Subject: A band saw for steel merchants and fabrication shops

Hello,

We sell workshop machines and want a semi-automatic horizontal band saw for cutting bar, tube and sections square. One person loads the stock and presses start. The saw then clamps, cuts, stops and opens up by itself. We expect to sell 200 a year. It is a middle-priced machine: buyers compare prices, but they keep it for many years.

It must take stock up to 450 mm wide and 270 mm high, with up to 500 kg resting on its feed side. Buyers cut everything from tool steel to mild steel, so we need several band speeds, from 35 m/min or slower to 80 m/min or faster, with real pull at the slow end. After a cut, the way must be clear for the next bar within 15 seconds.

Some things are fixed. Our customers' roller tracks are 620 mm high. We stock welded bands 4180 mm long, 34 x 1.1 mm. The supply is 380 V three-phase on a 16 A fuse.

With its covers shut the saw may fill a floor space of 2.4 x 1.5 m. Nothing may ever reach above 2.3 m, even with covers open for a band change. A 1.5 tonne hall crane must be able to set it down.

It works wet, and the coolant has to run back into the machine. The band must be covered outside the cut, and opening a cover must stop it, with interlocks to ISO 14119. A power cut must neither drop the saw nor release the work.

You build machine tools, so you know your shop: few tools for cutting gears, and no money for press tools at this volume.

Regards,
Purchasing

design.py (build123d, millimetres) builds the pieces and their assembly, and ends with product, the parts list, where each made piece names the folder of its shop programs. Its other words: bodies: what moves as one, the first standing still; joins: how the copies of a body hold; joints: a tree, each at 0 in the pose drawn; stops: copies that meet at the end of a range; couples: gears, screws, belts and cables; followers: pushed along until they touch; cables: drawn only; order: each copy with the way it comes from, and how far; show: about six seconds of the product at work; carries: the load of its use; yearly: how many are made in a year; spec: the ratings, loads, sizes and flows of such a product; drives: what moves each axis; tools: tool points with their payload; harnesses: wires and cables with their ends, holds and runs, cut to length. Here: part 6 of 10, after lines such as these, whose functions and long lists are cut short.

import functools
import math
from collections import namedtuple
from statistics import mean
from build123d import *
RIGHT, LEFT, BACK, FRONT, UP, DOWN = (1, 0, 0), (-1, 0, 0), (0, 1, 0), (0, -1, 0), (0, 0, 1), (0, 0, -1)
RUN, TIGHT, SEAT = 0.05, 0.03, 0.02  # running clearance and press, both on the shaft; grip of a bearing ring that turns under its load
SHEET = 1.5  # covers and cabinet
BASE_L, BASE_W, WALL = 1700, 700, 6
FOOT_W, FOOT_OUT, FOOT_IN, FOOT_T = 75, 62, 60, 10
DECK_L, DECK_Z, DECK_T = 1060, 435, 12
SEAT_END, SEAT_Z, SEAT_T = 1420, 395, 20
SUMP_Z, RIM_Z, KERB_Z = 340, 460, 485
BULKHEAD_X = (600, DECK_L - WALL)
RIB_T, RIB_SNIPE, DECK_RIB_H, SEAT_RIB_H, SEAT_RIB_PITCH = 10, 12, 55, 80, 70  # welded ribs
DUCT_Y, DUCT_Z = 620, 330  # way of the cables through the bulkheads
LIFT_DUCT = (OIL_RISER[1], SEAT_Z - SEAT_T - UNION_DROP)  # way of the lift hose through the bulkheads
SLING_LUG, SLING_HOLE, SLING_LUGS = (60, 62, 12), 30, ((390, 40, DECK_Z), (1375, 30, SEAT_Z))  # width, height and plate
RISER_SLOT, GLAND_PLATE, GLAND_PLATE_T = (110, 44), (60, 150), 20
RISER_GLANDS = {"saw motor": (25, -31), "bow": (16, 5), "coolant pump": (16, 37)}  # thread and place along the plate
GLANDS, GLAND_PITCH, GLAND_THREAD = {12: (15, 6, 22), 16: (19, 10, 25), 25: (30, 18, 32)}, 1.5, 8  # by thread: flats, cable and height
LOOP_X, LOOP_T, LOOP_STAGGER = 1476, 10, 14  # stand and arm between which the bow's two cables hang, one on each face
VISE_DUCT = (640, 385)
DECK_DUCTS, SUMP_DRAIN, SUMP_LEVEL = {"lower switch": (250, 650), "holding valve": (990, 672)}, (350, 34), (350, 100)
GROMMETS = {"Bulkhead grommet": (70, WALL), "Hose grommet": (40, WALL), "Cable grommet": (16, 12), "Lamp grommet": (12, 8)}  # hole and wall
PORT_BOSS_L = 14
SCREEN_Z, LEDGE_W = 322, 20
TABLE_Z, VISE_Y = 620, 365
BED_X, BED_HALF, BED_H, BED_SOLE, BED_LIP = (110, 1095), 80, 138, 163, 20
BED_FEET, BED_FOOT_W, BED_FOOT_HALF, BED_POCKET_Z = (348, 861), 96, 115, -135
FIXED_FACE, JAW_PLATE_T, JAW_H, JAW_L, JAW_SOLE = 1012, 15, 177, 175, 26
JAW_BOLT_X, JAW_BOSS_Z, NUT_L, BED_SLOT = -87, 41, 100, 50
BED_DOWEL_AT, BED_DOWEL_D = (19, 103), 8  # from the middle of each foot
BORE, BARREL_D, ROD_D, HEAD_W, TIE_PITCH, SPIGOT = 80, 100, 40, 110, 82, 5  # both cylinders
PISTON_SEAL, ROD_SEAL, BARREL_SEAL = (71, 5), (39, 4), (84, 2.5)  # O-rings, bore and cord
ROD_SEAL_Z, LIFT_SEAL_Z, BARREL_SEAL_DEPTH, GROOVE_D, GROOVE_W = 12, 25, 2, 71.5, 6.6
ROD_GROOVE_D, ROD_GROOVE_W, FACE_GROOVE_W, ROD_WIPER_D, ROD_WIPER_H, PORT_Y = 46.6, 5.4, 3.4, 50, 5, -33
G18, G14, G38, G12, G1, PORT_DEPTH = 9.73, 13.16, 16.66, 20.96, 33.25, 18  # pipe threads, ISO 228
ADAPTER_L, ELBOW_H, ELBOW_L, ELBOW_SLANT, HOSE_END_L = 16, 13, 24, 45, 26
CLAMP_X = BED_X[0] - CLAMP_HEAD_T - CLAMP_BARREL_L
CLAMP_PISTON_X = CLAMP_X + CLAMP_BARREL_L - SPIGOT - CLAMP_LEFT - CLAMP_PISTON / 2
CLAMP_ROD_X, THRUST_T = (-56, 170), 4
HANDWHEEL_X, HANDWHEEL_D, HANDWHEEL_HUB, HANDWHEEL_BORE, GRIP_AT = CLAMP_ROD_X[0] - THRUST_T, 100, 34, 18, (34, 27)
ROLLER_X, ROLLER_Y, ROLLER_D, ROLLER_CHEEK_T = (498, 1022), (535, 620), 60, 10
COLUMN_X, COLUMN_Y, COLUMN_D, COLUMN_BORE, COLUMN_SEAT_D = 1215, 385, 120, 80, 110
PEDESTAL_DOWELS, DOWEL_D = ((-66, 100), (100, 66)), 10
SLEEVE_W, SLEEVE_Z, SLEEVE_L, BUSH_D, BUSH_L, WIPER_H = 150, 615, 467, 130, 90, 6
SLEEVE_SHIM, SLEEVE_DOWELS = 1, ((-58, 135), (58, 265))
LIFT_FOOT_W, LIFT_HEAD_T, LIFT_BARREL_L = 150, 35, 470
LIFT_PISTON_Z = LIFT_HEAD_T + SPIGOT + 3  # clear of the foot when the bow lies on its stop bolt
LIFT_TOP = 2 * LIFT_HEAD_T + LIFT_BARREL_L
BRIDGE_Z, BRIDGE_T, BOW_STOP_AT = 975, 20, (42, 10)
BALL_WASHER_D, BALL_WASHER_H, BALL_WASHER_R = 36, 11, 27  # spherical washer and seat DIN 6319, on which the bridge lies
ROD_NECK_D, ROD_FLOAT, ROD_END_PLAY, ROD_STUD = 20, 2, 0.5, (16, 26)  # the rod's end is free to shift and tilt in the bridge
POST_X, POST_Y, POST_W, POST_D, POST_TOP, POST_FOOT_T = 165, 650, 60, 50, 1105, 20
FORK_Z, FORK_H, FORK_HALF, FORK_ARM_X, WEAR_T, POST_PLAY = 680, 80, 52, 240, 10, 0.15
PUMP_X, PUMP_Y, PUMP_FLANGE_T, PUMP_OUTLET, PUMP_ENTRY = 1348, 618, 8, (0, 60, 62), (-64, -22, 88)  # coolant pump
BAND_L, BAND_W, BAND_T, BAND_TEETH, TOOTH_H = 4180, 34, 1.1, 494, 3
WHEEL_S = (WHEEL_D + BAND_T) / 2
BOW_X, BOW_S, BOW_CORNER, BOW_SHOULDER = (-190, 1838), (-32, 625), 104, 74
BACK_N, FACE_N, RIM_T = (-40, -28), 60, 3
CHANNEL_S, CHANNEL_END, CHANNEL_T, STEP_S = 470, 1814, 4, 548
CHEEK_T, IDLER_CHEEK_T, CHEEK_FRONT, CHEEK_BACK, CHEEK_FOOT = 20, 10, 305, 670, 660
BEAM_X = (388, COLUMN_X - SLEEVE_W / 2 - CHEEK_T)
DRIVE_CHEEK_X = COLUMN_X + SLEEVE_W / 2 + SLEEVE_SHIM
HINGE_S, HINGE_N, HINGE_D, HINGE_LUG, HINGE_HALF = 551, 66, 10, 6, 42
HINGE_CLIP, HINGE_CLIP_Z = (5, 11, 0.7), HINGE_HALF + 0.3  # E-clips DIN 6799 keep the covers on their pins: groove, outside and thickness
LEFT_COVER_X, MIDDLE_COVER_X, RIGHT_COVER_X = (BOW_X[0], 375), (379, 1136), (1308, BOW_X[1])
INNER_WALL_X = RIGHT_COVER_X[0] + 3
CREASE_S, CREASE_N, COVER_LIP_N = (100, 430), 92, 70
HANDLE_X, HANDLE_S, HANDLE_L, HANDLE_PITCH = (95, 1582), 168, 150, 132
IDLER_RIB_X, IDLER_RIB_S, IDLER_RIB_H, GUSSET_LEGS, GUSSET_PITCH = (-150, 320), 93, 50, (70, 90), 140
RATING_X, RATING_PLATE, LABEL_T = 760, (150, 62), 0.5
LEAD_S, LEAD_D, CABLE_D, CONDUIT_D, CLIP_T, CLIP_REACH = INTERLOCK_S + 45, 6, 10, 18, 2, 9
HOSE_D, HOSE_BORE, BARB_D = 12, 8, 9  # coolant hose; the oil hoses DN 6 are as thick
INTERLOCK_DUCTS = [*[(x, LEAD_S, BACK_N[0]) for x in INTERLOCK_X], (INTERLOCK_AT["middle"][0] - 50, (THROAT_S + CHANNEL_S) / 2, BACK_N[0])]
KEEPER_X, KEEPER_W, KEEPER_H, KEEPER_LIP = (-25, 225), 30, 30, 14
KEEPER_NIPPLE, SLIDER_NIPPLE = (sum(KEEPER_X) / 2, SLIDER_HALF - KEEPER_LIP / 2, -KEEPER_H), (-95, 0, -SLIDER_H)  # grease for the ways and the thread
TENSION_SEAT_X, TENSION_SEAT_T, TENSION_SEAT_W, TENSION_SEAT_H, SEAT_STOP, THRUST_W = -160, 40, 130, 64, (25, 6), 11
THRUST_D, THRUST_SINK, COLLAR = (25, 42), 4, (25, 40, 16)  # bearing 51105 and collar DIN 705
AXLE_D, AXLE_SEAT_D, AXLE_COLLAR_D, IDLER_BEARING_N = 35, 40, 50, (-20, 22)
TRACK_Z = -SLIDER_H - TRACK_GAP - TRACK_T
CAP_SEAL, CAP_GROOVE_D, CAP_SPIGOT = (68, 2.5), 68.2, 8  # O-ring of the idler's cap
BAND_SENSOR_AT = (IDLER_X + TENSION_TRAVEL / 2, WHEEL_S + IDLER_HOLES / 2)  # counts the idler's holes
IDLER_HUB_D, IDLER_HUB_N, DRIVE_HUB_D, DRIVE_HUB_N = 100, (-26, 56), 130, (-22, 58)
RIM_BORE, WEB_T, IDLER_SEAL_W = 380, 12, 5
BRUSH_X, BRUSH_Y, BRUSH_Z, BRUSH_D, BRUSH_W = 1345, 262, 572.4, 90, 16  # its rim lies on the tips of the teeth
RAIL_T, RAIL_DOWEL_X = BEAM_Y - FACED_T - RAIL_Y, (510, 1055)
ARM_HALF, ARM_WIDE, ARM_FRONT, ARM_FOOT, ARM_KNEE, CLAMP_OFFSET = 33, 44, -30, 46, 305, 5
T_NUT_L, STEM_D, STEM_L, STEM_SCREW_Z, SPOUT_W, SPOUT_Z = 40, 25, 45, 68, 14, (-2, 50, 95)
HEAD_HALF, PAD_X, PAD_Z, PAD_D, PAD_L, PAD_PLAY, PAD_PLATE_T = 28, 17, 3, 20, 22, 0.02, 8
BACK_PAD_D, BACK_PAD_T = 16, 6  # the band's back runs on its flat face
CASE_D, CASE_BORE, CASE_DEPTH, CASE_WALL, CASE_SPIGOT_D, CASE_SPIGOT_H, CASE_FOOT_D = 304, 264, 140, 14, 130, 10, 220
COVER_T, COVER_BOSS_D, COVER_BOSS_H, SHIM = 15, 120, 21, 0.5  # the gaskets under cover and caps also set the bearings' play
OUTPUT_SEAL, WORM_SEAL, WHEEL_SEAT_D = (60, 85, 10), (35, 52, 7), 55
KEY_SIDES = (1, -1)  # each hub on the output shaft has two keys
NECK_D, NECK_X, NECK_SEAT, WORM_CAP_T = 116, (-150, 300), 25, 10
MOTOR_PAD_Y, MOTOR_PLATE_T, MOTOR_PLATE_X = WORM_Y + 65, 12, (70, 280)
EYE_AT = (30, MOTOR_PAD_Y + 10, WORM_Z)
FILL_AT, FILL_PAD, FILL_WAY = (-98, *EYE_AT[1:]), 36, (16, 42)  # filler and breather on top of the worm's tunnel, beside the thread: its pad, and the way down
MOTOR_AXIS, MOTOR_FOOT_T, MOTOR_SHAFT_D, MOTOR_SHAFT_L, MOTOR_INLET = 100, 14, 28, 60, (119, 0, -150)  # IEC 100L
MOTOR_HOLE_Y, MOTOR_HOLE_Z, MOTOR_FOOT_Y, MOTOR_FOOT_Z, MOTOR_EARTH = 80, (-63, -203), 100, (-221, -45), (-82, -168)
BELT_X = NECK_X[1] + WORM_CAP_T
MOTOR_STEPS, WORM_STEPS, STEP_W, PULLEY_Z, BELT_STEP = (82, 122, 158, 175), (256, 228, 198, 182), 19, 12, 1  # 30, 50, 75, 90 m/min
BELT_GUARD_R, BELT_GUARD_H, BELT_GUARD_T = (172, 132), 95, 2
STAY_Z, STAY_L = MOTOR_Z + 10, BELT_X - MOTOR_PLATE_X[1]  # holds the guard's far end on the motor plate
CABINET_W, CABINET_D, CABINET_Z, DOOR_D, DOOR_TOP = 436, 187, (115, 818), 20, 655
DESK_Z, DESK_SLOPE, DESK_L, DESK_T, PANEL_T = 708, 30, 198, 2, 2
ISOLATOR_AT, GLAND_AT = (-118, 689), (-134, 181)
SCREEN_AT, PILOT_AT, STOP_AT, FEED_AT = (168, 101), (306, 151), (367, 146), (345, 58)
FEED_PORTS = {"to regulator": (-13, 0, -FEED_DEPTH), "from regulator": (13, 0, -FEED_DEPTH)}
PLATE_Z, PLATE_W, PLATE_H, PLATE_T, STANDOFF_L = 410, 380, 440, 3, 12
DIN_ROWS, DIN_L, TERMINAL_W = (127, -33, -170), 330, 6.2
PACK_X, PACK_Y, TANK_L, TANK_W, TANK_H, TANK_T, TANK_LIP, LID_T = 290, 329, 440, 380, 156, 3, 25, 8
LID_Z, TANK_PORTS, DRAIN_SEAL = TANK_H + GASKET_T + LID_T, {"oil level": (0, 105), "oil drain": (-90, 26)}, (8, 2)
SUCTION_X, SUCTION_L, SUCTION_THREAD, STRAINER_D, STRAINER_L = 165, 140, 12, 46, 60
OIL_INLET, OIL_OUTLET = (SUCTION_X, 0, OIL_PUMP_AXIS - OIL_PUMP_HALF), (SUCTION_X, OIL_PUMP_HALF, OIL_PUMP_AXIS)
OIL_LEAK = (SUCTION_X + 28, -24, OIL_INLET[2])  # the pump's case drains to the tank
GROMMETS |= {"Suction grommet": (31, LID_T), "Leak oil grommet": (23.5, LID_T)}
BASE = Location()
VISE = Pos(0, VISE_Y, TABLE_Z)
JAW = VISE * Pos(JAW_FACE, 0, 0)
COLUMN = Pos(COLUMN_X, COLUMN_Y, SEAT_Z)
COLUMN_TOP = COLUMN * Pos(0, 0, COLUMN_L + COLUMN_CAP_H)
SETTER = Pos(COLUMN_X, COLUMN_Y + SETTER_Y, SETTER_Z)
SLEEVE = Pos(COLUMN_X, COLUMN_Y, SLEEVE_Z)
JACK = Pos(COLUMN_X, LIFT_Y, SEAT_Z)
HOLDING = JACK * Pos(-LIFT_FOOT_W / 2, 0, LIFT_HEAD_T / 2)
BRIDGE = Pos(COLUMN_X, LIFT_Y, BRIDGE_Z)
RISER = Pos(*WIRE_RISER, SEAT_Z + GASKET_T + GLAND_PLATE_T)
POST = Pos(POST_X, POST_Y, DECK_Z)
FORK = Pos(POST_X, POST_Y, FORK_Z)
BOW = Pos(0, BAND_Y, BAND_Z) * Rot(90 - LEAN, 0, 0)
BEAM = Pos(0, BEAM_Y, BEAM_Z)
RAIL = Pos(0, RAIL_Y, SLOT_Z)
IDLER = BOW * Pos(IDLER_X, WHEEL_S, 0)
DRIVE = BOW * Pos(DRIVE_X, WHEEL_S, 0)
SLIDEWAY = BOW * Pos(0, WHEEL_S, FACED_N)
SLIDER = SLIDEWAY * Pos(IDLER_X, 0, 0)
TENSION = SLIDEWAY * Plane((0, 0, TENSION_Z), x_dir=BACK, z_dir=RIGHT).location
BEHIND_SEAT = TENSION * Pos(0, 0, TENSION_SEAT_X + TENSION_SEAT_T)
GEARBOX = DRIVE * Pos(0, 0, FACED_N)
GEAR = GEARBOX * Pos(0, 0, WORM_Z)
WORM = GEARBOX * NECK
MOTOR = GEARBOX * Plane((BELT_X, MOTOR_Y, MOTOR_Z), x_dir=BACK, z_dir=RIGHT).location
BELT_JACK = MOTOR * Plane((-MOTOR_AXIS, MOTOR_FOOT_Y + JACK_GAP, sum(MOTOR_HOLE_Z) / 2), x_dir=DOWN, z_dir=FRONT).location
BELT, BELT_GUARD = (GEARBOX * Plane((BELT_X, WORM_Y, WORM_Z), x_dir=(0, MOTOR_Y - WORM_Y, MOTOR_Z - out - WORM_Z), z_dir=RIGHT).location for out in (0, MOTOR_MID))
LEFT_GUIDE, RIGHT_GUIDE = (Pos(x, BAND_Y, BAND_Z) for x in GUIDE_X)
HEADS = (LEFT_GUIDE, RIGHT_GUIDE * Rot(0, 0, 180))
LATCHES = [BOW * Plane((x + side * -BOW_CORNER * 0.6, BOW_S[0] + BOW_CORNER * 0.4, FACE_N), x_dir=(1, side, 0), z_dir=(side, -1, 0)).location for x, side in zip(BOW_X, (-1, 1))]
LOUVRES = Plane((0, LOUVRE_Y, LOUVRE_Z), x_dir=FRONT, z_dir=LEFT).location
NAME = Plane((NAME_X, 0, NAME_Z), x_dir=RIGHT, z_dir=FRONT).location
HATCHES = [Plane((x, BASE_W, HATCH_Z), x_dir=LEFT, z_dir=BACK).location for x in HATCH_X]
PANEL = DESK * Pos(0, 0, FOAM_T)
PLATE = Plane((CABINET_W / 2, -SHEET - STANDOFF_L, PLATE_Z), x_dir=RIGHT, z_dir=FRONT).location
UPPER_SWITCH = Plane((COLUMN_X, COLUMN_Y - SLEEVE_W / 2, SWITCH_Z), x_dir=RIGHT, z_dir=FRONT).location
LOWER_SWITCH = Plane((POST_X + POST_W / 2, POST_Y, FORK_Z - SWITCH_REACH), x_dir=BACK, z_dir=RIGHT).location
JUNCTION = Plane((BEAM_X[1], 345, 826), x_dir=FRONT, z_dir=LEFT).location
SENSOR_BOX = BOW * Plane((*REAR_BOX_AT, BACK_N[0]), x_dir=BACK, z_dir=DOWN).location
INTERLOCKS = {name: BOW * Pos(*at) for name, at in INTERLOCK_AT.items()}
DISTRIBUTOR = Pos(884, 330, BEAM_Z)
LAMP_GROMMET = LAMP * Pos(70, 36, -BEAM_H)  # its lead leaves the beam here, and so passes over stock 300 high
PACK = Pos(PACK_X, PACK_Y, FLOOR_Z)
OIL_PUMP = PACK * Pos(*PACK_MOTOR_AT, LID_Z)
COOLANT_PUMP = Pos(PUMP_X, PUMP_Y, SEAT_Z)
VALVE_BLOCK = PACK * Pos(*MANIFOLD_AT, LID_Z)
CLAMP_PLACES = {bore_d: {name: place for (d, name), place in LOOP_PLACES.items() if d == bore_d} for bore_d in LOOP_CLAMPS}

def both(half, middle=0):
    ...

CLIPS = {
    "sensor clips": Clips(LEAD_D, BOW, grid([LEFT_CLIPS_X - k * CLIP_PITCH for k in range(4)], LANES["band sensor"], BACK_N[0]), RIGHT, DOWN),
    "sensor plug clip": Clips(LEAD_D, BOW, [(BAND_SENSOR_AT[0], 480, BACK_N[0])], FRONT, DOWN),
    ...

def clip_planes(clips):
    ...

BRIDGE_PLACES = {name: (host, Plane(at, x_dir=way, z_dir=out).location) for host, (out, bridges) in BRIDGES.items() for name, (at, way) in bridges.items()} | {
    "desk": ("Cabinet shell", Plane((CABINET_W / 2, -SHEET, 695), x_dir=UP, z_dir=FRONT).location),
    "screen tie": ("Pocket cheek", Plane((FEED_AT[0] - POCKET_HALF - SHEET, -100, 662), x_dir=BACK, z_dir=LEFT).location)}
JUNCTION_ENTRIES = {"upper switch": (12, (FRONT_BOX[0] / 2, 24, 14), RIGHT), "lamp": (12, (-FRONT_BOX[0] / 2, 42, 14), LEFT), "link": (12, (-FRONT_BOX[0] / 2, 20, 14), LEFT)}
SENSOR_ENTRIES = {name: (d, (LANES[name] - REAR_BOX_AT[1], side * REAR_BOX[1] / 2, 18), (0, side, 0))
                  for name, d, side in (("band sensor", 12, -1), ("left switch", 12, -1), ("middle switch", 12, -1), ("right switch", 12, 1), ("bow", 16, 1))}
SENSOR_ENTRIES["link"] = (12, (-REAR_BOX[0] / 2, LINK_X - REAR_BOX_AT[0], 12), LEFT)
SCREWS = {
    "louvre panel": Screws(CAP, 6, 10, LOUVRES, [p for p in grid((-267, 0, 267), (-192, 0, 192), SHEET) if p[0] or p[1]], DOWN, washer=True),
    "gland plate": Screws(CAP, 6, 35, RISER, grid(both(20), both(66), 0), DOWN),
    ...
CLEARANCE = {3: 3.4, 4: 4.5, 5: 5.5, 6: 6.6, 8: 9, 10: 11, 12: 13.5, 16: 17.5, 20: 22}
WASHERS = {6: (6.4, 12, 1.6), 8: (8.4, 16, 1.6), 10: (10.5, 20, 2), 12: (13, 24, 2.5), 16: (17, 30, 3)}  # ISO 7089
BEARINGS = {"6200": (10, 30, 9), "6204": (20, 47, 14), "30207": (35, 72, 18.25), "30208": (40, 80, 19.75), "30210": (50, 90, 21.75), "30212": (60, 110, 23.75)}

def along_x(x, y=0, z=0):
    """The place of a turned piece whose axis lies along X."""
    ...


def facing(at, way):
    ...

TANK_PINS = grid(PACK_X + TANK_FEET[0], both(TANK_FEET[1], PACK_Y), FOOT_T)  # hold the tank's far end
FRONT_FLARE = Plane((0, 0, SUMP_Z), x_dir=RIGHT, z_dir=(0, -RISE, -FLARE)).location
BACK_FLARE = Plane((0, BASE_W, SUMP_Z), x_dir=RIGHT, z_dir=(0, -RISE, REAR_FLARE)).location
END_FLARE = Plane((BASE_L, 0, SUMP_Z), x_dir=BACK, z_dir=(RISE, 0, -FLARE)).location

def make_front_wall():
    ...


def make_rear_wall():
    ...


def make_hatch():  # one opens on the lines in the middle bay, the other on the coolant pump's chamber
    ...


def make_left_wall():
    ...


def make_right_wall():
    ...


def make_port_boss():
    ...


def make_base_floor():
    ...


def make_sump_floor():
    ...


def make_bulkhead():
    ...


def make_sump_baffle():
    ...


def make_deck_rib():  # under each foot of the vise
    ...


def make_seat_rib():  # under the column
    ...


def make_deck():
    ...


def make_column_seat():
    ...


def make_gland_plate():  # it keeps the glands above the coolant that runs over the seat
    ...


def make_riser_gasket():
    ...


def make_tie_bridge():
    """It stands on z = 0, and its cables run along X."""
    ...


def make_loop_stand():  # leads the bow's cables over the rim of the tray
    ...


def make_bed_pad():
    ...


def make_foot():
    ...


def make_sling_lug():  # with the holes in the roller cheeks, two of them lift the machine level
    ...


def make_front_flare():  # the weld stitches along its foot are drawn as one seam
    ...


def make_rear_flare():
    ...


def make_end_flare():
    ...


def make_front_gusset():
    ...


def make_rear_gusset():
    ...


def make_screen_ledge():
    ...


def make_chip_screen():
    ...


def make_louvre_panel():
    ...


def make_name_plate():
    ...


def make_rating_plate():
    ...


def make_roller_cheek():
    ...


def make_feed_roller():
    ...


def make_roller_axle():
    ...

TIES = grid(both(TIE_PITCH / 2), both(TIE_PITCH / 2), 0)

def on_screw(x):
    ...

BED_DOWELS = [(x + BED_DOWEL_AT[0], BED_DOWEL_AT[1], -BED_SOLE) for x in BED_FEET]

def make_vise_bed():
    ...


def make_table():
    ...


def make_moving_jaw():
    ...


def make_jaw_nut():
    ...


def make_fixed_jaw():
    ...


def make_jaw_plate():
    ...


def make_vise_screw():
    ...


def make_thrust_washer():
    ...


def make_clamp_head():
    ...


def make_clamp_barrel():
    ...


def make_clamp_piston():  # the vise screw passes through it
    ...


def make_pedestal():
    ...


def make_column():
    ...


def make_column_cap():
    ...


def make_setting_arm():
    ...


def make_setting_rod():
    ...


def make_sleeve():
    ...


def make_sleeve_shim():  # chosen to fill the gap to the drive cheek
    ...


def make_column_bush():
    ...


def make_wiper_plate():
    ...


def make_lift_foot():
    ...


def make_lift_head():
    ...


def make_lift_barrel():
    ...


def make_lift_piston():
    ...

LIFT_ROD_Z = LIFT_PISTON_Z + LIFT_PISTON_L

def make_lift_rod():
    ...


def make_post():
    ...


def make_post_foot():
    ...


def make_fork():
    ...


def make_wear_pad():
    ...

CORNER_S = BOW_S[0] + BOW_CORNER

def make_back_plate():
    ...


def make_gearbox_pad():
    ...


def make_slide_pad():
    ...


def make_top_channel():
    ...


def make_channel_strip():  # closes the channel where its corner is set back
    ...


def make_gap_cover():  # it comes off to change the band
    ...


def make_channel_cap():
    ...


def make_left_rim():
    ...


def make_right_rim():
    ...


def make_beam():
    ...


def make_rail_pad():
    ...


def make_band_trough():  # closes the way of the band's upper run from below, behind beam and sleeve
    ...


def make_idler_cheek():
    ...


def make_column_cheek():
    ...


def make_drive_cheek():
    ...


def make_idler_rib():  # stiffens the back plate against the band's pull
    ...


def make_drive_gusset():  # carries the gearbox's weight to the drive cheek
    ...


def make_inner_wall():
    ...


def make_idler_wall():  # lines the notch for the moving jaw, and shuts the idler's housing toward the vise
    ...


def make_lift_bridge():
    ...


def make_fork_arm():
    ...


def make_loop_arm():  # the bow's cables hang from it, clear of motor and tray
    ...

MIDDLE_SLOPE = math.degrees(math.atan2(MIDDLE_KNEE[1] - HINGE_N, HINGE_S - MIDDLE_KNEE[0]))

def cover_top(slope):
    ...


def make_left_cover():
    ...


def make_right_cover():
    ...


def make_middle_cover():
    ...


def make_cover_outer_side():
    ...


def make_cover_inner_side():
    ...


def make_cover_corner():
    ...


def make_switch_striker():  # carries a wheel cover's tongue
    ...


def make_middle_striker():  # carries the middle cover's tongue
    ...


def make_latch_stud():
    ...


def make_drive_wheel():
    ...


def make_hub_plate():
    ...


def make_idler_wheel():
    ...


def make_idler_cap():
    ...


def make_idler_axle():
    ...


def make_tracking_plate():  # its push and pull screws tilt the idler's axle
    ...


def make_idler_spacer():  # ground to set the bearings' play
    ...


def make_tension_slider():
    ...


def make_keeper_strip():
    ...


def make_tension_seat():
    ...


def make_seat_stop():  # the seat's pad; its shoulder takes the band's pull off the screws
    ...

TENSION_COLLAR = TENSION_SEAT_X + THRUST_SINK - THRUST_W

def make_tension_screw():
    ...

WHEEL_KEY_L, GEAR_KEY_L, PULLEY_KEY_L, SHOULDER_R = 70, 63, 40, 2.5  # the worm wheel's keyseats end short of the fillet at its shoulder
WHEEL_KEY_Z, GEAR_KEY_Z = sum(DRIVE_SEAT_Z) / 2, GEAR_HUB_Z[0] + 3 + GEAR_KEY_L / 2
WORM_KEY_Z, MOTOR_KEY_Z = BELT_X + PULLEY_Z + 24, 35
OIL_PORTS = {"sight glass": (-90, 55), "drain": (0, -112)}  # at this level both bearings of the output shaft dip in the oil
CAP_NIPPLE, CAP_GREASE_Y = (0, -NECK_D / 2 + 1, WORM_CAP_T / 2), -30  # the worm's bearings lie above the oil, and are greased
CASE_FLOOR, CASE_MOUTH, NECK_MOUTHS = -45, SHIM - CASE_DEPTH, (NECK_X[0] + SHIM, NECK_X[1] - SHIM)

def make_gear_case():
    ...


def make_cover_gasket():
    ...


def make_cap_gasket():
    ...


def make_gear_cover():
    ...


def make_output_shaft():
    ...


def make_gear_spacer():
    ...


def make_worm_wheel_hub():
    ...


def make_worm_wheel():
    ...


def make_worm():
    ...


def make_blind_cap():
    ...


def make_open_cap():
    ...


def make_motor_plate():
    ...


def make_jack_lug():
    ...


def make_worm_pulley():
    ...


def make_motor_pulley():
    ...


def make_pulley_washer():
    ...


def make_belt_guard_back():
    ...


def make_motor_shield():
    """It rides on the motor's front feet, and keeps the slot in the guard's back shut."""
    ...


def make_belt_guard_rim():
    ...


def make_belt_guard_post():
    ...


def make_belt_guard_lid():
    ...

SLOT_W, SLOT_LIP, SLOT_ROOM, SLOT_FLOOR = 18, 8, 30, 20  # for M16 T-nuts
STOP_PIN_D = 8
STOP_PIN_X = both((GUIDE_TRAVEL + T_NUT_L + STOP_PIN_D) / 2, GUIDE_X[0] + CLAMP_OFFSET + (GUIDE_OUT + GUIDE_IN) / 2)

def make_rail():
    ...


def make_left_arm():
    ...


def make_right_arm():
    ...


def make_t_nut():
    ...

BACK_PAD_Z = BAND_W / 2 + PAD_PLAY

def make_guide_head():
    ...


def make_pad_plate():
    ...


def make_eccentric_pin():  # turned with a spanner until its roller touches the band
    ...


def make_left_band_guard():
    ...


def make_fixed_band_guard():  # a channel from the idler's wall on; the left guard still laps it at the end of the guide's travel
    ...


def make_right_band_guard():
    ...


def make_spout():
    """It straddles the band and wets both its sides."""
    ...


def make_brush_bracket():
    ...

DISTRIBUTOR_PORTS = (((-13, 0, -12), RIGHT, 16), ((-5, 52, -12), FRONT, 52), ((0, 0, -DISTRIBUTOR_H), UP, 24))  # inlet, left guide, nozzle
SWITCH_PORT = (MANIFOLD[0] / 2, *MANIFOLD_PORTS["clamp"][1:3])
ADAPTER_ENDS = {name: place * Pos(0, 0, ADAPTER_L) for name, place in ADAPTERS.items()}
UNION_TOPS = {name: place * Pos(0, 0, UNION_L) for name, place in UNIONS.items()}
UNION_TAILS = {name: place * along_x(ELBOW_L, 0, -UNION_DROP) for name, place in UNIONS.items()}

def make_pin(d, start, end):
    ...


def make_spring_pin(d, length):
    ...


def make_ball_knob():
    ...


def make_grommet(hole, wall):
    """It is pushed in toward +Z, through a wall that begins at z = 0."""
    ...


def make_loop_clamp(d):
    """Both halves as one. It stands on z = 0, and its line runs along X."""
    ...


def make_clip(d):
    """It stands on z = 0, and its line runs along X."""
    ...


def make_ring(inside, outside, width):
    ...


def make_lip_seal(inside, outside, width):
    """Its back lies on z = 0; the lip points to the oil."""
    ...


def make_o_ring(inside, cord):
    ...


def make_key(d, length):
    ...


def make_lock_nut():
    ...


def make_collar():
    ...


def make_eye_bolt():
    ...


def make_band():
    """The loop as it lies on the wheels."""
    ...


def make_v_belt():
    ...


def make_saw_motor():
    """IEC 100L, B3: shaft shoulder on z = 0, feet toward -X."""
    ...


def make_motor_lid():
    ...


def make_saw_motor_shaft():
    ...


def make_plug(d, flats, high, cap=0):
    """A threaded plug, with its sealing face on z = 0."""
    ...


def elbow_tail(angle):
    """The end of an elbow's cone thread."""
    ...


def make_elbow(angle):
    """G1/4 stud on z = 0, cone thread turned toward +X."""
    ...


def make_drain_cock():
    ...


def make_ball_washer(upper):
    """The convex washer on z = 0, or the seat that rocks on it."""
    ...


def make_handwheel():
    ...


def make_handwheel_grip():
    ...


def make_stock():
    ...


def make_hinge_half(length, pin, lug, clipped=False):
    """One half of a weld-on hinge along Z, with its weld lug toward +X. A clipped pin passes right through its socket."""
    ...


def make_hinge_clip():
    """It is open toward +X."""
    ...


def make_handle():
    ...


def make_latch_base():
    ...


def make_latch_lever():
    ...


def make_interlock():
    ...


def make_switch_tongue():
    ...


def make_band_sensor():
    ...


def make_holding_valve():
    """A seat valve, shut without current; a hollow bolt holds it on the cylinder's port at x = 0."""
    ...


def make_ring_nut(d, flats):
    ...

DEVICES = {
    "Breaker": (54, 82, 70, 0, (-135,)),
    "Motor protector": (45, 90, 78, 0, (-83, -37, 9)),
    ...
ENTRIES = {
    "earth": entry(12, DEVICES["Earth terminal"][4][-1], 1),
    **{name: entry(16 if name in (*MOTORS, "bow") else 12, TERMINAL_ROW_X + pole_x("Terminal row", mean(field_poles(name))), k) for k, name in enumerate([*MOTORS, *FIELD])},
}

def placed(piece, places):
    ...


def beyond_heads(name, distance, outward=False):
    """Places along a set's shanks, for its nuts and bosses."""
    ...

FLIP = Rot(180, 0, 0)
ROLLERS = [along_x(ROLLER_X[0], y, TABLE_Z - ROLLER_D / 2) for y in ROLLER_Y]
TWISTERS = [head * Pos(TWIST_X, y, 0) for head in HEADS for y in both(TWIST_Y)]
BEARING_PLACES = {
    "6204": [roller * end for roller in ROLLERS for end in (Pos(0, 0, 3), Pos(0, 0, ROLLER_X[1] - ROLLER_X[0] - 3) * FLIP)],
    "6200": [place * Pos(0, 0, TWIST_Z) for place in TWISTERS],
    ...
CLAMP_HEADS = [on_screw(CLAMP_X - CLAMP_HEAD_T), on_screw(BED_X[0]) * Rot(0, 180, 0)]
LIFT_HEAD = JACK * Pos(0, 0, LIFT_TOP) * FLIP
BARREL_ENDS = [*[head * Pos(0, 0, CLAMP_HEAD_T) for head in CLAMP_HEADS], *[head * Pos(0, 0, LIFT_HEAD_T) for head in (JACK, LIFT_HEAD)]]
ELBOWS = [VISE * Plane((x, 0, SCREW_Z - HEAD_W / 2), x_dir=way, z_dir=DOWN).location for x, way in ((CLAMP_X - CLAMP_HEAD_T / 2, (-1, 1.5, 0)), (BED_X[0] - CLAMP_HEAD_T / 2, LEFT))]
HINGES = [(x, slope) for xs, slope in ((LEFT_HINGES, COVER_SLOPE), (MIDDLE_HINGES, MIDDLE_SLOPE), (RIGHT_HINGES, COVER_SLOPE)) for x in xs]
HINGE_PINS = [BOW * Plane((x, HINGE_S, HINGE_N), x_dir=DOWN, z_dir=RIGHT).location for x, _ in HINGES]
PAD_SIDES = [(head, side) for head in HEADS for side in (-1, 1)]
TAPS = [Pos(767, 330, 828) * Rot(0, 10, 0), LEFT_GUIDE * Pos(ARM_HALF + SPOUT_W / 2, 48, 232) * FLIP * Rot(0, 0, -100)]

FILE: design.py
COOLANT_TAILS = [DISTRIBUTOR * facing(at, way) * FLIP for at, way, _ in DISTRIBUTOR_PORTS[:2]]
EARTH_STUDS = [Pos(130, -95, CABINET_Z[0] + SHEET) * Rot(0, 0, 180), Plane((50, SHEET - CABINET_D, 150), x_dir=UP, z_dir=BACK).location]
STUD_LUGS = [stud * Pos(0, 0, 1) for stud in EARTH_STUDS]
BAND_SENSOR = BOW * Pos(*BAND_SENSOR_AT, BACK_N[0])
ON_PANEL = {name: PANEL * Pos(*at, PANEL_T) for name, at in (("screen", SCREEN_AT), ("pilot", PILOT_AT), ("stop", STOP_AT), ("feed", FEED_AT))}
SLANT_ELBOWS = {name: ON_PANEL["feed"] * Plane(at, x_dir=BACK, z_dir=DOWN).location for name, at in FEED_PORTS.items()}
HOSE_ENDS = {
    **{name: (ADAPTER_ENDS[name], elbow * elbow_tail(90)) for name, elbow in zip(("clamp", "unclamp"), ELBOWS)},
    "lift": (ADAPTER_ENDS["lift"], UNION_TAILS["lift"]),
    **{name: (elbow * elbow_tail(ELBOW_SLANT), UNION_TOPS[name]) for name, elbow in SLANT_ELBOWS.items()},
}
PRESSURE_SWITCH = VALVE_BLOCK * facing(SWITCH_PORT, RIGHT)
SUCTION, LEAK_OIL = (OIL_PUMP * Pos(*at) * Pos(0, 0, SUCTION_THREAD) for at in (OIL_INLET, OIL_LEAK))
PUMP_TAIL = COOLANT_PUMP * facing(PUMP_OUTLET, BACK)
GLAND_PLACES = {  # by wall and cable: thread and place
    ("cabinet", "cord"): (16, facing((0, *GLAND_AT), LEFT)),
    **{("entry", name): (d, facing(at, FRONT)) for name, (d, at) in ENTRIES.items()},
    **{("deck", name): (12, Pos(*at, DECK_Z)) for name, at in DECK_DUCTS.items()},
    **{("riser", name): (d, RISER * Pos(0, y, 0)) for name, (d, y) in RISER_GLANDS.items()},
    **{("front box", name): (d, JUNCTION * facing(at, way)) for name, (d, at, way) in JUNCTION_ENTRIES.items()},
    **{("rear box", name): (d, SENSOR_BOX * facing(at, way)) for name, (d, at, way) in SENSOR_ENTRIES.items()},
    ("motor", "saw motor"): (25, MOTOR * facing(MOTOR_INLET, DOWN)),
}
GLANDS_OF = {d: {key: place for key, (thread_d, place) in GLAND_PLACES.items() if thread_d == d} for d in GLANDS}
DEVICE_PLACES = {name: [PLATE * Pos(x, DIN_ROWS[row], PLATE_T) for x in xs] for name, (_, _, _, row, xs) in DEVICES.items()}
CLIP_PLACES = {d: [c.frame * plane.location for c in CLIPS.values() if c.d == d for plane in clip_planes(c)] for d in (LEAD_D, HOSE_D)}
SPOUT_BARB = LEFT_GUIDE * Pos(ARM_HALF + SPOUT_W / 2, 0, SPOUT_Z[2] - 16)
BARBS = [COOLANT_TAILS[0] * Pos(0, 0, 6), TAPS[0] * Pos(0, 0, 12), TAPS[0] * FLIP * Pos(0, 0, 12), COOLANT_TAILS[1] * Pos(0, 0, 6), TAPS[1] * FLIP * Pos(0, 0, 12), TAPS[1] * Pos(0, 0, 12),
         SPOUT_BARB, PUMP_TAIL * Pos(0, 0, 6)]
RATING = BOW * Pos(RATING_X, *cover_top(MIDDLE_SLOPE)) * Rot(-MIDDLE_SLOPE, 0, 0) * Pos(0, -RATING_PLATE[1] / 2 - 6, 0)
KEEPERS = [SLIDEWAY, SLIDEWAY * Pos(sum(KEEPER_X), 0, 0) * Rot(0, 0, 180)]
WORM_CAPS = [WORM * Pos(0, 0, NECK_X[0]) * FLIP, WORM * Pos(0, 0, NECK_X[1]) * Rot(0, 0, 180)]
NIPPLES = [SLEEVE * facing((0, -SLEEVE_W / 2, SLEEVE_L / 2), FRONT), IDLER * Pos(0, 0, IDLER_HUB_N[1] + 12), SLIDER * facing(SLIDER_NIPPLE, DOWN),
           *[keeper * facing(KEEPER_NIPPLE, DOWN) for keeper in KEEPERS], *[FORK * facing((0, side * FORK_HALF, FORK_H / 2), (0, side, 0)) for side in (-1, 1)],
           WORM_CAPS[0] * facing(CAP_NIPPLE, FRONT)]
ANGLE_NIPPLE = WORM_CAPS[1] * Plane(CAP_NIPPLE, x_dir=DOWN, z_dir=FRONT).location  # it leans away from the belt guard, to take the grease gun
MOTOR_NUTS = [place * Pos(0, 0, SHEET * (z == MOTOR_HOLE_Z[0])) for place, (_, _, z) in zip(beyond_heads("motor", MOTOR_PLATE_T + MOTOR_FOOT_T), SCREWS["motor"].places)]
LIMIT_SWITCHES = (UPPER_SWITCH, LOWER_SWITCH)
OIL_PLUGS = {name: GEARBOX * facing((*at, -CASE_DEPTH - COVER_T), DOWN) for name, at in OIL_PORTS.items()}

PORT_BOSSES = {"sump drain": facing((BASE_L, *SUMP_DRAIN), RIGHT), **{name: PACK * Rot(0, 0, 180) * along_x(TANK_L / 2 + TANK_T, *at) for name, at in TANK_PORTS.items()},
               "sump level": facing((BASE_L, *SUMP_LEVEL), RIGHT)}
ON_BOSS = {name: place * Pos(0, 0, PORT_BOSS_L) for name, place in PORT_BOSSES.items()}

if __name__ == "__main__":
    assembly = Compound(children=[
        BASE * make_base_floor(),  # Base floor
        BASE * make_sump_floor(),  # Sump floor
        *placed(make_spring_pin(6, 20), [Pos(*p) for p in TANK_PINS]),  # Tank pin
        BASE * make_front_wall(),  # Front wall
        Pos(0, BASE_W - WALL, 0) * make_rear_wall(),  # Rear wall
        *placed(make_hatch(), HATCHES),  # Hatch
        BASE * make_left_wall(),  # Left wall
        Pos(BASE_L - WALL, 0, 0) * make_right_wall(),  # Right wall
        *placed(make_bulkhead(), [Pos(x, 0, 0) for x in BULKHEAD_X]),  # Bulkhead
        Pos(SEAT_END - WALL, 0, 0) * make_sump_baffle(),  # Sump baffle
        BASE * make_deck(),  # Deck
        BASE * make_column_seat(),  # Column seat
        *placed(make_deck_rib(), [Pos(x, 0, 0) for x in BED_FEET]),  # Deck rib
        *placed(make_seat_rib(), [Pos(0, y, 0) for y in both(SEAT_RIB_PITCH / 2, COLUMN_Y)]),  # Seat rib
        *placed(make_grommet(*GROMMETS["Bulkhead grommet"]), [along_x(x, DUCT_Y, DUCT_Z) for x in BULKHEAD_X]),  # Bulkhead grommet
        *placed(make_sling_lug(), [Pos(*at) for at in SLING_LUGS]),  # Sling lug
        RISER * make_gland_plate(),  # Gland plate
        RISER * Pos(0, 0, -GLAND_PLATE_T) * make_riser_gasket(),  # Riser gasket
        *placed(make_grommet(*GROMMETS["Hose grommet"]), [along_x(0, *VISE_DUCT), *[along_x(x, *LIFT_DUCT) for x in BULKHEAD_X]]),  # Hose grommet
        *placed(make_tie_bridge(), [place for _, place in BRIDGE_PLACES.values()]),  # Tie bridge
        Pos(LOOP_X, 0, 0) * make_loop_stand(),  # Loop stand
        BEAM * Pos(LOOP_X, 0, 0) * make_loop_arm(),  # Loop arm
        *placed(make_loop_clamp(CABLE_D), CLAMP_PLACES[CABLE_D].values()),  # Cable clip
        *placed(make_loop_clamp(CONDUIT_D), CLAMP_PLACES[CONDUIT_D].values()),  # Conduit clamp
        LAMP_GROMMET * make_grommet(*GROMMETS["Lamp grommet"]),  # Lamp grommet
        *placed(make_grommet(*GROMMETS["Cable grommet"]), [BOW * Pos(*at) for at in INTERLOCK_DUCTS]),  # Cable grommet
        *placed(make_clip(LEAD_D), CLIP_PLACES[LEAD_D]),  # Lead clip
        *placed(make_clip(HOSE_D), CLIP_PLACES[HOSE_D]),  # Hose clip
        *placed(make_port_boss(), PORT_BOSSES.values()),  # Port boss
        *placed(make_bed_pad(), [Pos(x, VISE_Y, DECK_Z) for x in BED_FEET]),  # Bed pad
        *placed(make_foot(), [Pos(x, y, 0) * Rot(0, 0, turn) for x in (FOOT_W / 2, BASE_L - FOOT_W / 2) for y, turn in ((0, 0), (BASE_W, 180))]),  # Foot
        FRONT_FLARE * make_front_flare(),  # Front flare
        BACK_FLARE * make_rear_flare(),  # Rear flare
        END_FLARE * make_end_flare(),  # End flare
        Pos(CABINET_W + 1, 0, SUMP_Z) * make_front_gusset(),  # Front gusset
        Pos(CABINET_W + 1, BASE_W, SUMP_Z) * make_rear_gusset(),  # Rear gusset
        *placed(make_screen_ledge(), [Pos(x, 0, SCREEN_Z) for x in (SEAT_END, BASE_L - WALL - LEDGE_W)]),  # Screen ledge
        Pos((SEAT_END + BASE_L - WALL) / 2, BASE_W / 2, SCREEN_Z) * make_chip_screen(),  # Chip screen
        LOUVRES * make_louvre_panel(),  # Louvre panel
        NAME * make_name_plate(),  # Name plate
        *placed(make_roller_cheek(), [Pos(x, 0, 0) for x in (ROLLER_X[0] - ROLLER_CHEEK_T, ROLLER_X[1])]),  # Roller cheek
        *placed(make_feed_roller(), ROLLERS),  # Feed roller
        *placed(make_roller_axle(), ROLLERS),  # Roller axle
        VISE * make_vise_bed(),  # Vise bed
        *placed(make_spring_pin(BED_DOWEL_D, 40), [VISE * Pos(x, y, BED_POCKET_Z - 40) for x, y, _ in BED_DOWELS]),  # Bed dowel
        VISE * make_table(),  # Table
        JAW * make_moving_jaw(),  # Moving jaw
        JAW * Pos(JAW_BOLT_X, 0, 0) * make_jaw_nut(),  # Jaw nut
        VISE * make_fixed_jaw(),  # Fixed jaw
        VISE * Pos(FIXED_FACE, 0, 0) * make_jaw_plate(),  # Jaw plate
        on_screw(0) * make_vise_screw(),  # Vise screw
        *placed(make_thrust_washer(), [on_screw(x) for x in (HANDWHEEL_X, CLAMP_ROD_X[1])]),  # Thrust washer
        *placed(make_clamp_head(), CLAMP_HEADS),  # Clamp cylinder head
        on_screw(CLAMP_X) * make_clamp_barrel(),  # Clamp cylinder barrel
        on_screw(0) * make_clamp_piston(),  # Clamp piston
        *placed(make_pin(12, -190, 0), [on_screw(BED_X[0] + 20) * Pos(*p) for p in TIES]),  # Clamp tie rod
        on_screw(HANDWHEEL_X - 0.1) * make_handwheel(),  # Handwheel
        on_screw(HANDWHEEL_X - 0.1) * Pos(*GRIP_AT) * make_handwheel_grip(),  # Handwheel grip
        on_screw(HANDWHEEL_X - 10) * facing((-18, 0, 0), RIGHT) * make_spring_pin(6, 36),  # Handwheel pin
        JAW * make_stock(),  # Stock
        COLUMN * make_pedestal(),  # Pedestal
        *placed(make_spring_pin(DOWEL_D, 40), [COLUMN * Pos(*at, 2 - SEAT_T) for at in PEDESTAL_DOWELS]),  # Pedestal dowel
        COLUMN * make_column(),  # Column
        COLUMN_TOP * make_column_cap(),  # Column cap
        COLUMN_TOP * make_setting_arm(),  # Setting arm
        SETTER * make_setting_rod(),  # Setting rod
        SETTER * make_ball_knob(),  # Setting ball
        SLEEVE * make_sleeve(),  # Sleeve
        SLEEVE * make_sleeve_shim(),  # Sleeve shim
        *placed(make_spring_pin(DOWEL_D, 40), [SLEEVE * along_x(-SLEEVE_W / 2 - CHEEK_T, *at) for at in SLEEVE_DOWELS]),  # Sleeve dowel
        *placed(make_column_bush(), [SLEEVE * Pos(0, 0, z) for z in (WIPER_H, SLEEVE_L - WIPER_H - BUSH_L)]),  # Column bush
        *placed(make_ring(COLUMN_D - RUN, BUSH_D, WIPER_H), [SLEEVE * Pos(0, 0, z) for z in (0, SLEEVE_L - WIPER_H)]),  # Wiper
        *placed(make_wiper_plate(), [SLEEVE * Pos(0, 0, z) for z in (-3, SLEEVE_L)]),  # Wiper plate
        JACK * Rot(0, 0, -90) * make_lift_foot(),  # Lift cylinder foot
        JACK * Pos(0, 0, LIFT_HEAD_T) * make_lift_barrel(),  # Lift cylinder barrel
        LIFT_HEAD * make_lift_head(),  # Lift cylinder head
        JACK * Pos(0, 0, LIFT_PISTON_Z) * make_lift_piston(),  # Lift piston
        JACK * Pos(0, 0, LIFT_ROD_Z) * make_lift_rod(),  # Lift rod
        BRIDGE * Pos(0, 0, -BALL_WASHER_H) * make_ball_washer(False),  # Spherical washer
        BRIDGE * Pos(0, 0, -BALL_WASHER_H) * make_ball_washer(True),  # Spherical seat
        BRIDGE * Pos(0, 0, BRIDGE_T + ROD_END_PLAY) * make_ring(*WASHERS[16]),  # Rod washer
        *placed(make_pin(12, -LIFT_TOP, 0), [JACK * Pos(x, y, LIFT_TOP + 15) for x, y, _ in TIES]),  # Lift tie rod
        *placed(make_o_ring(*PISTON_SEAL), [on_screw(CLAMP_PISTON_X), JACK * Pos(0, 0, LIFT_PISTON_Z + LIFT_SEAL_Z)]),  # Piston seal
        *placed(make_o_ring(*ROD_SEAL), [head * Pos(0, 0, ROD_SEAL_Z) for head in (*CLAMP_HEADS, LIFT_HEAD)]),  # Rod seal
        *placed(make_ring(ROD_D - RUN, ROD_WIPER_D + 2 * RUN, ROD_WIPER_H), (*CLAMP_HEADS, LIFT_HEAD)),  # Rod wiper
        *placed(make_o_ring(*BARREL_SEAL), [end * Pos(0, 0, -BARREL_SEAL_DEPTH / 2) for end in BARREL_ENDS]),  # Barrel seal
        JACK * facing((0, HEAD_W / 2, LIFT_TOP - LIFT_HEAD_T / 2), BACK) * make_plug(G14, 17, 6, 10),  # Cylinder vent
        HOLDING * make_holding_valve(),  # Holding valve
        *placed(make_elbow(90), ELBOWS),  # Hose elbow
        POST * make_post(),  # Post
        POST * make_post_foot(),  # Post foot
        FORK * make_fork(),  # Fork
        *placed(make_wear_pad(), [FORK * Rot(0, 0, turn) * Pos(0, POST_D / 2 + POST_PLAY, 0) for turn in (180, 0)]),  # Wear pad
        BOW * make_back_plate(),  # Back plate
        GEARBOX * make_gearbox_pad(),  # Gearbox pad
        BOW * make_slide_pad(),  # Slide pad
        BOW * make_top_channel(),  # Top channel
        BOW * make_channel_strip(),  # Channel strip
        BOW * make_gap_cover(),  # Gap cover
        BOW * Pos(CHANNEL_END - CHANNEL_T, 0, 0) * make_channel_cap(),  # Channel cap
        BOW * make_left_rim(),  # Left rim
        BOW * make_right_rim(),  # Right rim
        BEAM * make_beam(),  # Beam
        BEAM * make_rail_pad(),  # Rail pad
        BEAM * make_band_trough(),  # Band trough
        BEAM * Pos(BEAM_X[0], 0, 0) * make_idler_cheek(),  # Idler cheek
        BEAM * Pos(BEAM_X[1], 0, 0) * make_column_cheek(),  # Column cheek
        BEAM * Pos(DRIVE_CHEEK_X, 0, 0) * make_drive_cheek(),  # Drive cheek
        BOW * Pos(0, IDLER_RIB_S, BACK_N[0]) * make_idler_rib(),  # Idler rib
        *placed(make_drive_gusset(), [BOW * Pos(DRIVE_CHEEK_X + CHEEK_T, s, BACK_N[0]) for s in both(GUSSET_PITCH / 2, WHEEL_S)]),  # Drive gusset
        BOW * Pos(INNER_WALL_X, 0, 0) * make_inner_wall(),  # Inner wall
        BOW * make_idler_wall(),  # Idler wall
        BRIDGE * make_lift_bridge(),  # Lift bridge
        BEAM * Pos(FORK_ARM_X, 0, 0) * make_fork_arm(),  # Fork arm
        BOW * make_left_cover(),  # Left cover
        BOW * make_middle_cover(),  # Middle cover
        RATING * make_rating_plate(),  # Rating plate
        BOW * make_right_cover(),  # Right cover
        *placed(make_cover_outer_side(), [BOW * Pos(x, 0, 0) for x in (BOW_X[0], BOW_X[1] - SHEET)]),  # Cover outer side
        *placed(make_cover_inner_side(), [BOW * Pos(x, 0, 0) for x in (LEFT_COVER_X[1] - SHEET, RIGHT_COVER_X[0])]),  # Cover inner side
        *placed(make_cover_corner(), [BOW * Pos(x - side, CORNER_S - 1, 0) * Rot(0, 0, -90 - 45 * side) * Pos(0, -side * SHEET / 2, 0) for x, side in zip(BOW_X, (-1, 1))]),  # Cover corner
        *placed(make_latch_stud(), [latch * Pos(0, 8, 0) for latch in LATCHES]),  # Latch stud
        *placed(make_latch_base(), LATCHES),  # Latch base
        *placed(make_latch_lever(), LATCHES),  # Latch lever
        *placed(make_hinge_half(HINGE_HALF, True, both(2), clipped=True), HINGE_PINS),  # Cover hinge pin
        *placed(make_hinge_half(HINGE_HALF, False, (0, 3), clipped=True), [BOW * along_x(x, HINGE_S, HINGE_N) * Rot(0, 0, 180 - slope) for x, slope in HINGES]),  # Cover hinge socket
        *placed(make_hinge_clip(), [pin * Pos(0, 0, HINGE_CLIP_Z) for pin in HINGE_PINS]),  # Hinge clip
        *placed(make_handle(), [BOW * Pos(x, HANDLE_S, CREASE_N) for x in HANDLE_X]),  # Handle
        *placed(make_interlock(), [place * Pos(0, 0, BACK_N[1]) for place in INTERLOCKS.values()]),  # Cover switch
        *placed(make_switch_tongue(), INTERLOCKS.values()),  # Switch tongue
        *placed(make_switch_striker(), [INTERLOCKS["left"], INTERLOCKS["right"]]),  # Switch striker
        INTERLOCKS["middle"] * make_middle_striker(),  # Middle striker
        BAND_SENSOR * make_band_sensor(),  # Band sensor
        *placed(make_ring_nut(18, 24), [BAND_SENSOR * FLIP, BOW * Pos(*BAND_SENSOR_AT, BACK_N[1])]),  # Sensor nut
        DRIVE * make_drive_wheel(),  # Drive wheel
        DRIVE * Pos(0, 0, DRIVE_HUB_N[1]) * make_hub_plate(),  # Hub plate
        IDLER * make_idler_wheel(),  # Idler wheel
        IDLER * Pos(0, 0, IDLER_HUB_N[1]) * make_idler_cap(),  # Idler cap
        IDLER * Pos(0, 0, IDLER_HUB_N[1] - CAP_SPIGOT / 2) * make_o_ring(*CAP_SEAL),  # Idler cap seal
        IDLER * make_idler_axle(),  # Idler axle
        IDLER * make_idler_spacer(),  # Idler spacer
        IDLER * Pos(0, 0, IDLER_HUB_N[0]) * make_lip_seal(AXLE_COLLAR_D, BEARINGS["30207"][1], IDLER_SEAL_W),  # Idler seal
        BEARING_PLACES["30207"][1] * FLIP * make_lock_nut(),  # Axle nut
        SLIDER * make_tension_slider(),  # Tension slider
        SLIDER * Pos(0, 0, TRACK_Z) * make_tracking_plate(),  # Tracking plate
        *placed(make_keeper_strip(), KEEPERS),  # Keeper strip
        SLIDEWAY * Pos(TENSION_SEAT_X, 0, 0) * make_tension_seat(),  # Tension seat
        SLIDEWAY * Pos(TENSION_SEAT_X + TENSION_SEAT_T, 0, 0) * make_seat_stop(),  # Seat stop
        TENSION * make_tension_screw(),  # Tension screw
        BEHIND_SEAT * make_collar(),  # Tension collar
        TENSION * Pos(0, 0, TENSION_COLLAR) * make_ring(*THRUST_D, THRUST_W / 2),  # Thrust bearing shaft ring
        TENSION * Pos(0, 0, TENSION_COLLAR + THRUST_W / 2) * make_ring(THRUST_D[0] + 1, THRUST_D[1], THRUST_W / 2),  # Thrust bearing housing ring
        BOW * make_band(),  # Saw band
        GEARBOX * make_gear_case(),  # Gear case
        GEARBOX * make_gear_cover(),  # Gear cover
        GEARBOX * Pos(0, 0, -CASE_DEPTH) * make_cover_gasket(),  # Cover gasket
        *placed(make_cap_gasket(), [WORM * Pos(0, 0, x) for x in (NECK_X[0], NECK_MOUTHS[1])]),  # Cap gasket
        GEARBOX * facing(EYE_AT, BACK) * make_eye_bolt(),  # Eye bolt
        GEARBOX * make_output_shaft(),  # Output shaft
        GEARBOX * make_gear_spacer(),  # Gear spacer
        GEAR * make_worm_wheel_hub(),  # Worm wheel hub
        GEAR * make_worm_wheel(),  # Worm wheel
        WORM * make_worm(),  # Worm
        WORM_CAPS[0] * make_blind_cap(),  # Blind cap
        WORM_CAPS[1] * make_open_cap(),  # Open cap
        GEARBOX * Pos(0, 0, CASE_SPIGOT_H) * FLIP * make_lip_seal(*OUTPUT_SEAL),  # Output seal
        WORM * Pos(0, 0, BELT_X) * FLIP * make_lip_seal(*WORM_SEAL),  # Worm seal
        GEARBOX * facing(FILL_AT, BACK) * make_plug(G12, 27, 8, 24),  # Gearbox breather
        *placed(make_plug(G38, 22, 7), [OIL_PLUGS["sight glass"], ON_BOSS["oil level"], ON_BOSS["sump level"]]),  # Sight glass
        *placed(make_plug(G38, 22, 8), [OIL_PLUGS["drain"], ON_BOSS["sump drain"]]),  # Drain plug
        ON_BOSS["oil drain"] * make_drain_cock(),  # Drain cock
        *placed(make_key(WHEEL_SEAT_D, GEAR_KEY_L), [GEARBOX * Pos(0, 0, GEAR_KEY_Z) * Rot(0, 0, 90 - 90 * side) for side in KEY_SIDES]),  # Gear key

        *placed(make_key(WHEEL_SEAT_D, WHEEL_KEY_L), [GEARBOX * Pos(0, 0, WHEEL_KEY_Z) * Rot(0, 0, 90 - 90 * side) for side in KEY_SIDES]),  # Wheel key
        *placed(make_key(MOTOR_SHAFT_D, PULLEY_KEY_L), [WORM * Pos(0, 0, WORM_KEY_Z), MOTOR * Pos(0, 0, MOTOR_KEY_Z)]),  # Pulley key
        GEARBOX * Pos(0, MOTOR_PAD_Y, 0) * make_motor_plate(),  # Motor plate
        BELT_JACK * make_jack_lug(),  # Jack lug
        MOTOR * make_saw_motor(),  # Saw motor
        MOTOR * make_saw_motor_shaft(),  # Saw motor shaft
        MOTOR * make_motor_lid(),  # Terminal box lid
        WORM * Pos(0, 0, BELT_X + PULLEY_Z) * make_worm_pulley(),  # Worm pulley
        MOTOR * Pos(0, 0, PULLEY_Z) * make_motor_pulley(),  # Motor pulley
        *placed(make_pulley_washer(), beyond_heads("worm pulley", 0) + beyond_heads("motor pulley", 0)),  # Pulley washer
        BELT * make_v_belt(),  # V-belt
        BELT_GUARD * make_belt_guard_back(),  # Belt guard back
        MOTOR * make_motor_shield(),  # Motor shield
        *placed(make_ring(CLEARANCE[6], 12, STAY_L), beyond_heads("guard stay", BELT_GUARD_T)),  # Guard stay
        BELT_GUARD * Pos(0, 0, BELT_GUARD_T) * make_belt_guard_rim(),  # Belt guard rim
        *placed(make_belt_guard_post(), beyond_heads("guard lid", BELT_GUARD_H - BELT_GUARD_T, outward=True)),  # Belt guard post
        BELT_GUARD * Pos(0, 0, BELT_GUARD_H - BELT_GUARD_T) * make_belt_guard_lid(),  # Belt guard lid
        RAIL * make_rail(),  # Rail
        *placed(make_spring_pin(DOWEL_D, 20), [RAIL * facing((x, SLOT_FLOOR + 1, 0), BACK) for x in RAIL_DOWEL_X]),  # Rail dowel
        *placed(make_spring_pin(STOP_PIN_D, 20), [RAIL * facing((x, 10, 0), BACK) for x in STOP_PIN_X]),  # Rail stop
        LEFT_GUIDE * make_left_arm(),  # Left arm
        RIGHT_GUIDE * make_right_arm(),  # Right arm
        *placed(make_t_nut(), [RAIL * Pos(SCREWS[name].places[0][0], 0, 0) for name in ("left clamp", "right clamp")]),  # T-nut
        *placed(make_guide_head(), HEADS),  # Guide head
        *placed(make_pad_plate(), [head * Pos(0, side * HEAD_HALF - PAD_PLATE_T * (side < 0), 0) for head, side in PAD_SIDES]),  # Pad plate
        *placed(make_pin(PAD_D - 0.02, 0, PAD_L), [head * facing((PAD_X, side * (BAND_T / 2 + PAD_PLAY), PAD_Z), (0, side, 0)) for head, side in PAD_SIDES]),  # Side pad
        *placed(make_pin(BACK_PAD_D - 2 * RUN, 0, BACK_PAD_T), [head * Pos(PAD_X, 0, BACK_PAD_Z) for head in HEADS]),  # Back pad
        *placed(make_eccentric_pin(), TWISTERS),  # Eccentric pin
        LEFT_GUIDE * make_left_band_guard(),  # Left band guard
        BASE * make_fixed_band_guard(),  # Fixed band guard
        RIGHT_GUIDE * make_right_band_guard(),  # Right band guard
        LEFT_GUIDE * Pos(ARM_HALF, 0, 0) * make_spout(),  # Spout
        Pos(BRUSH_X, BRUSH_Y, BRUSH_Z) * make_brush_bracket(),  # Brush bracket
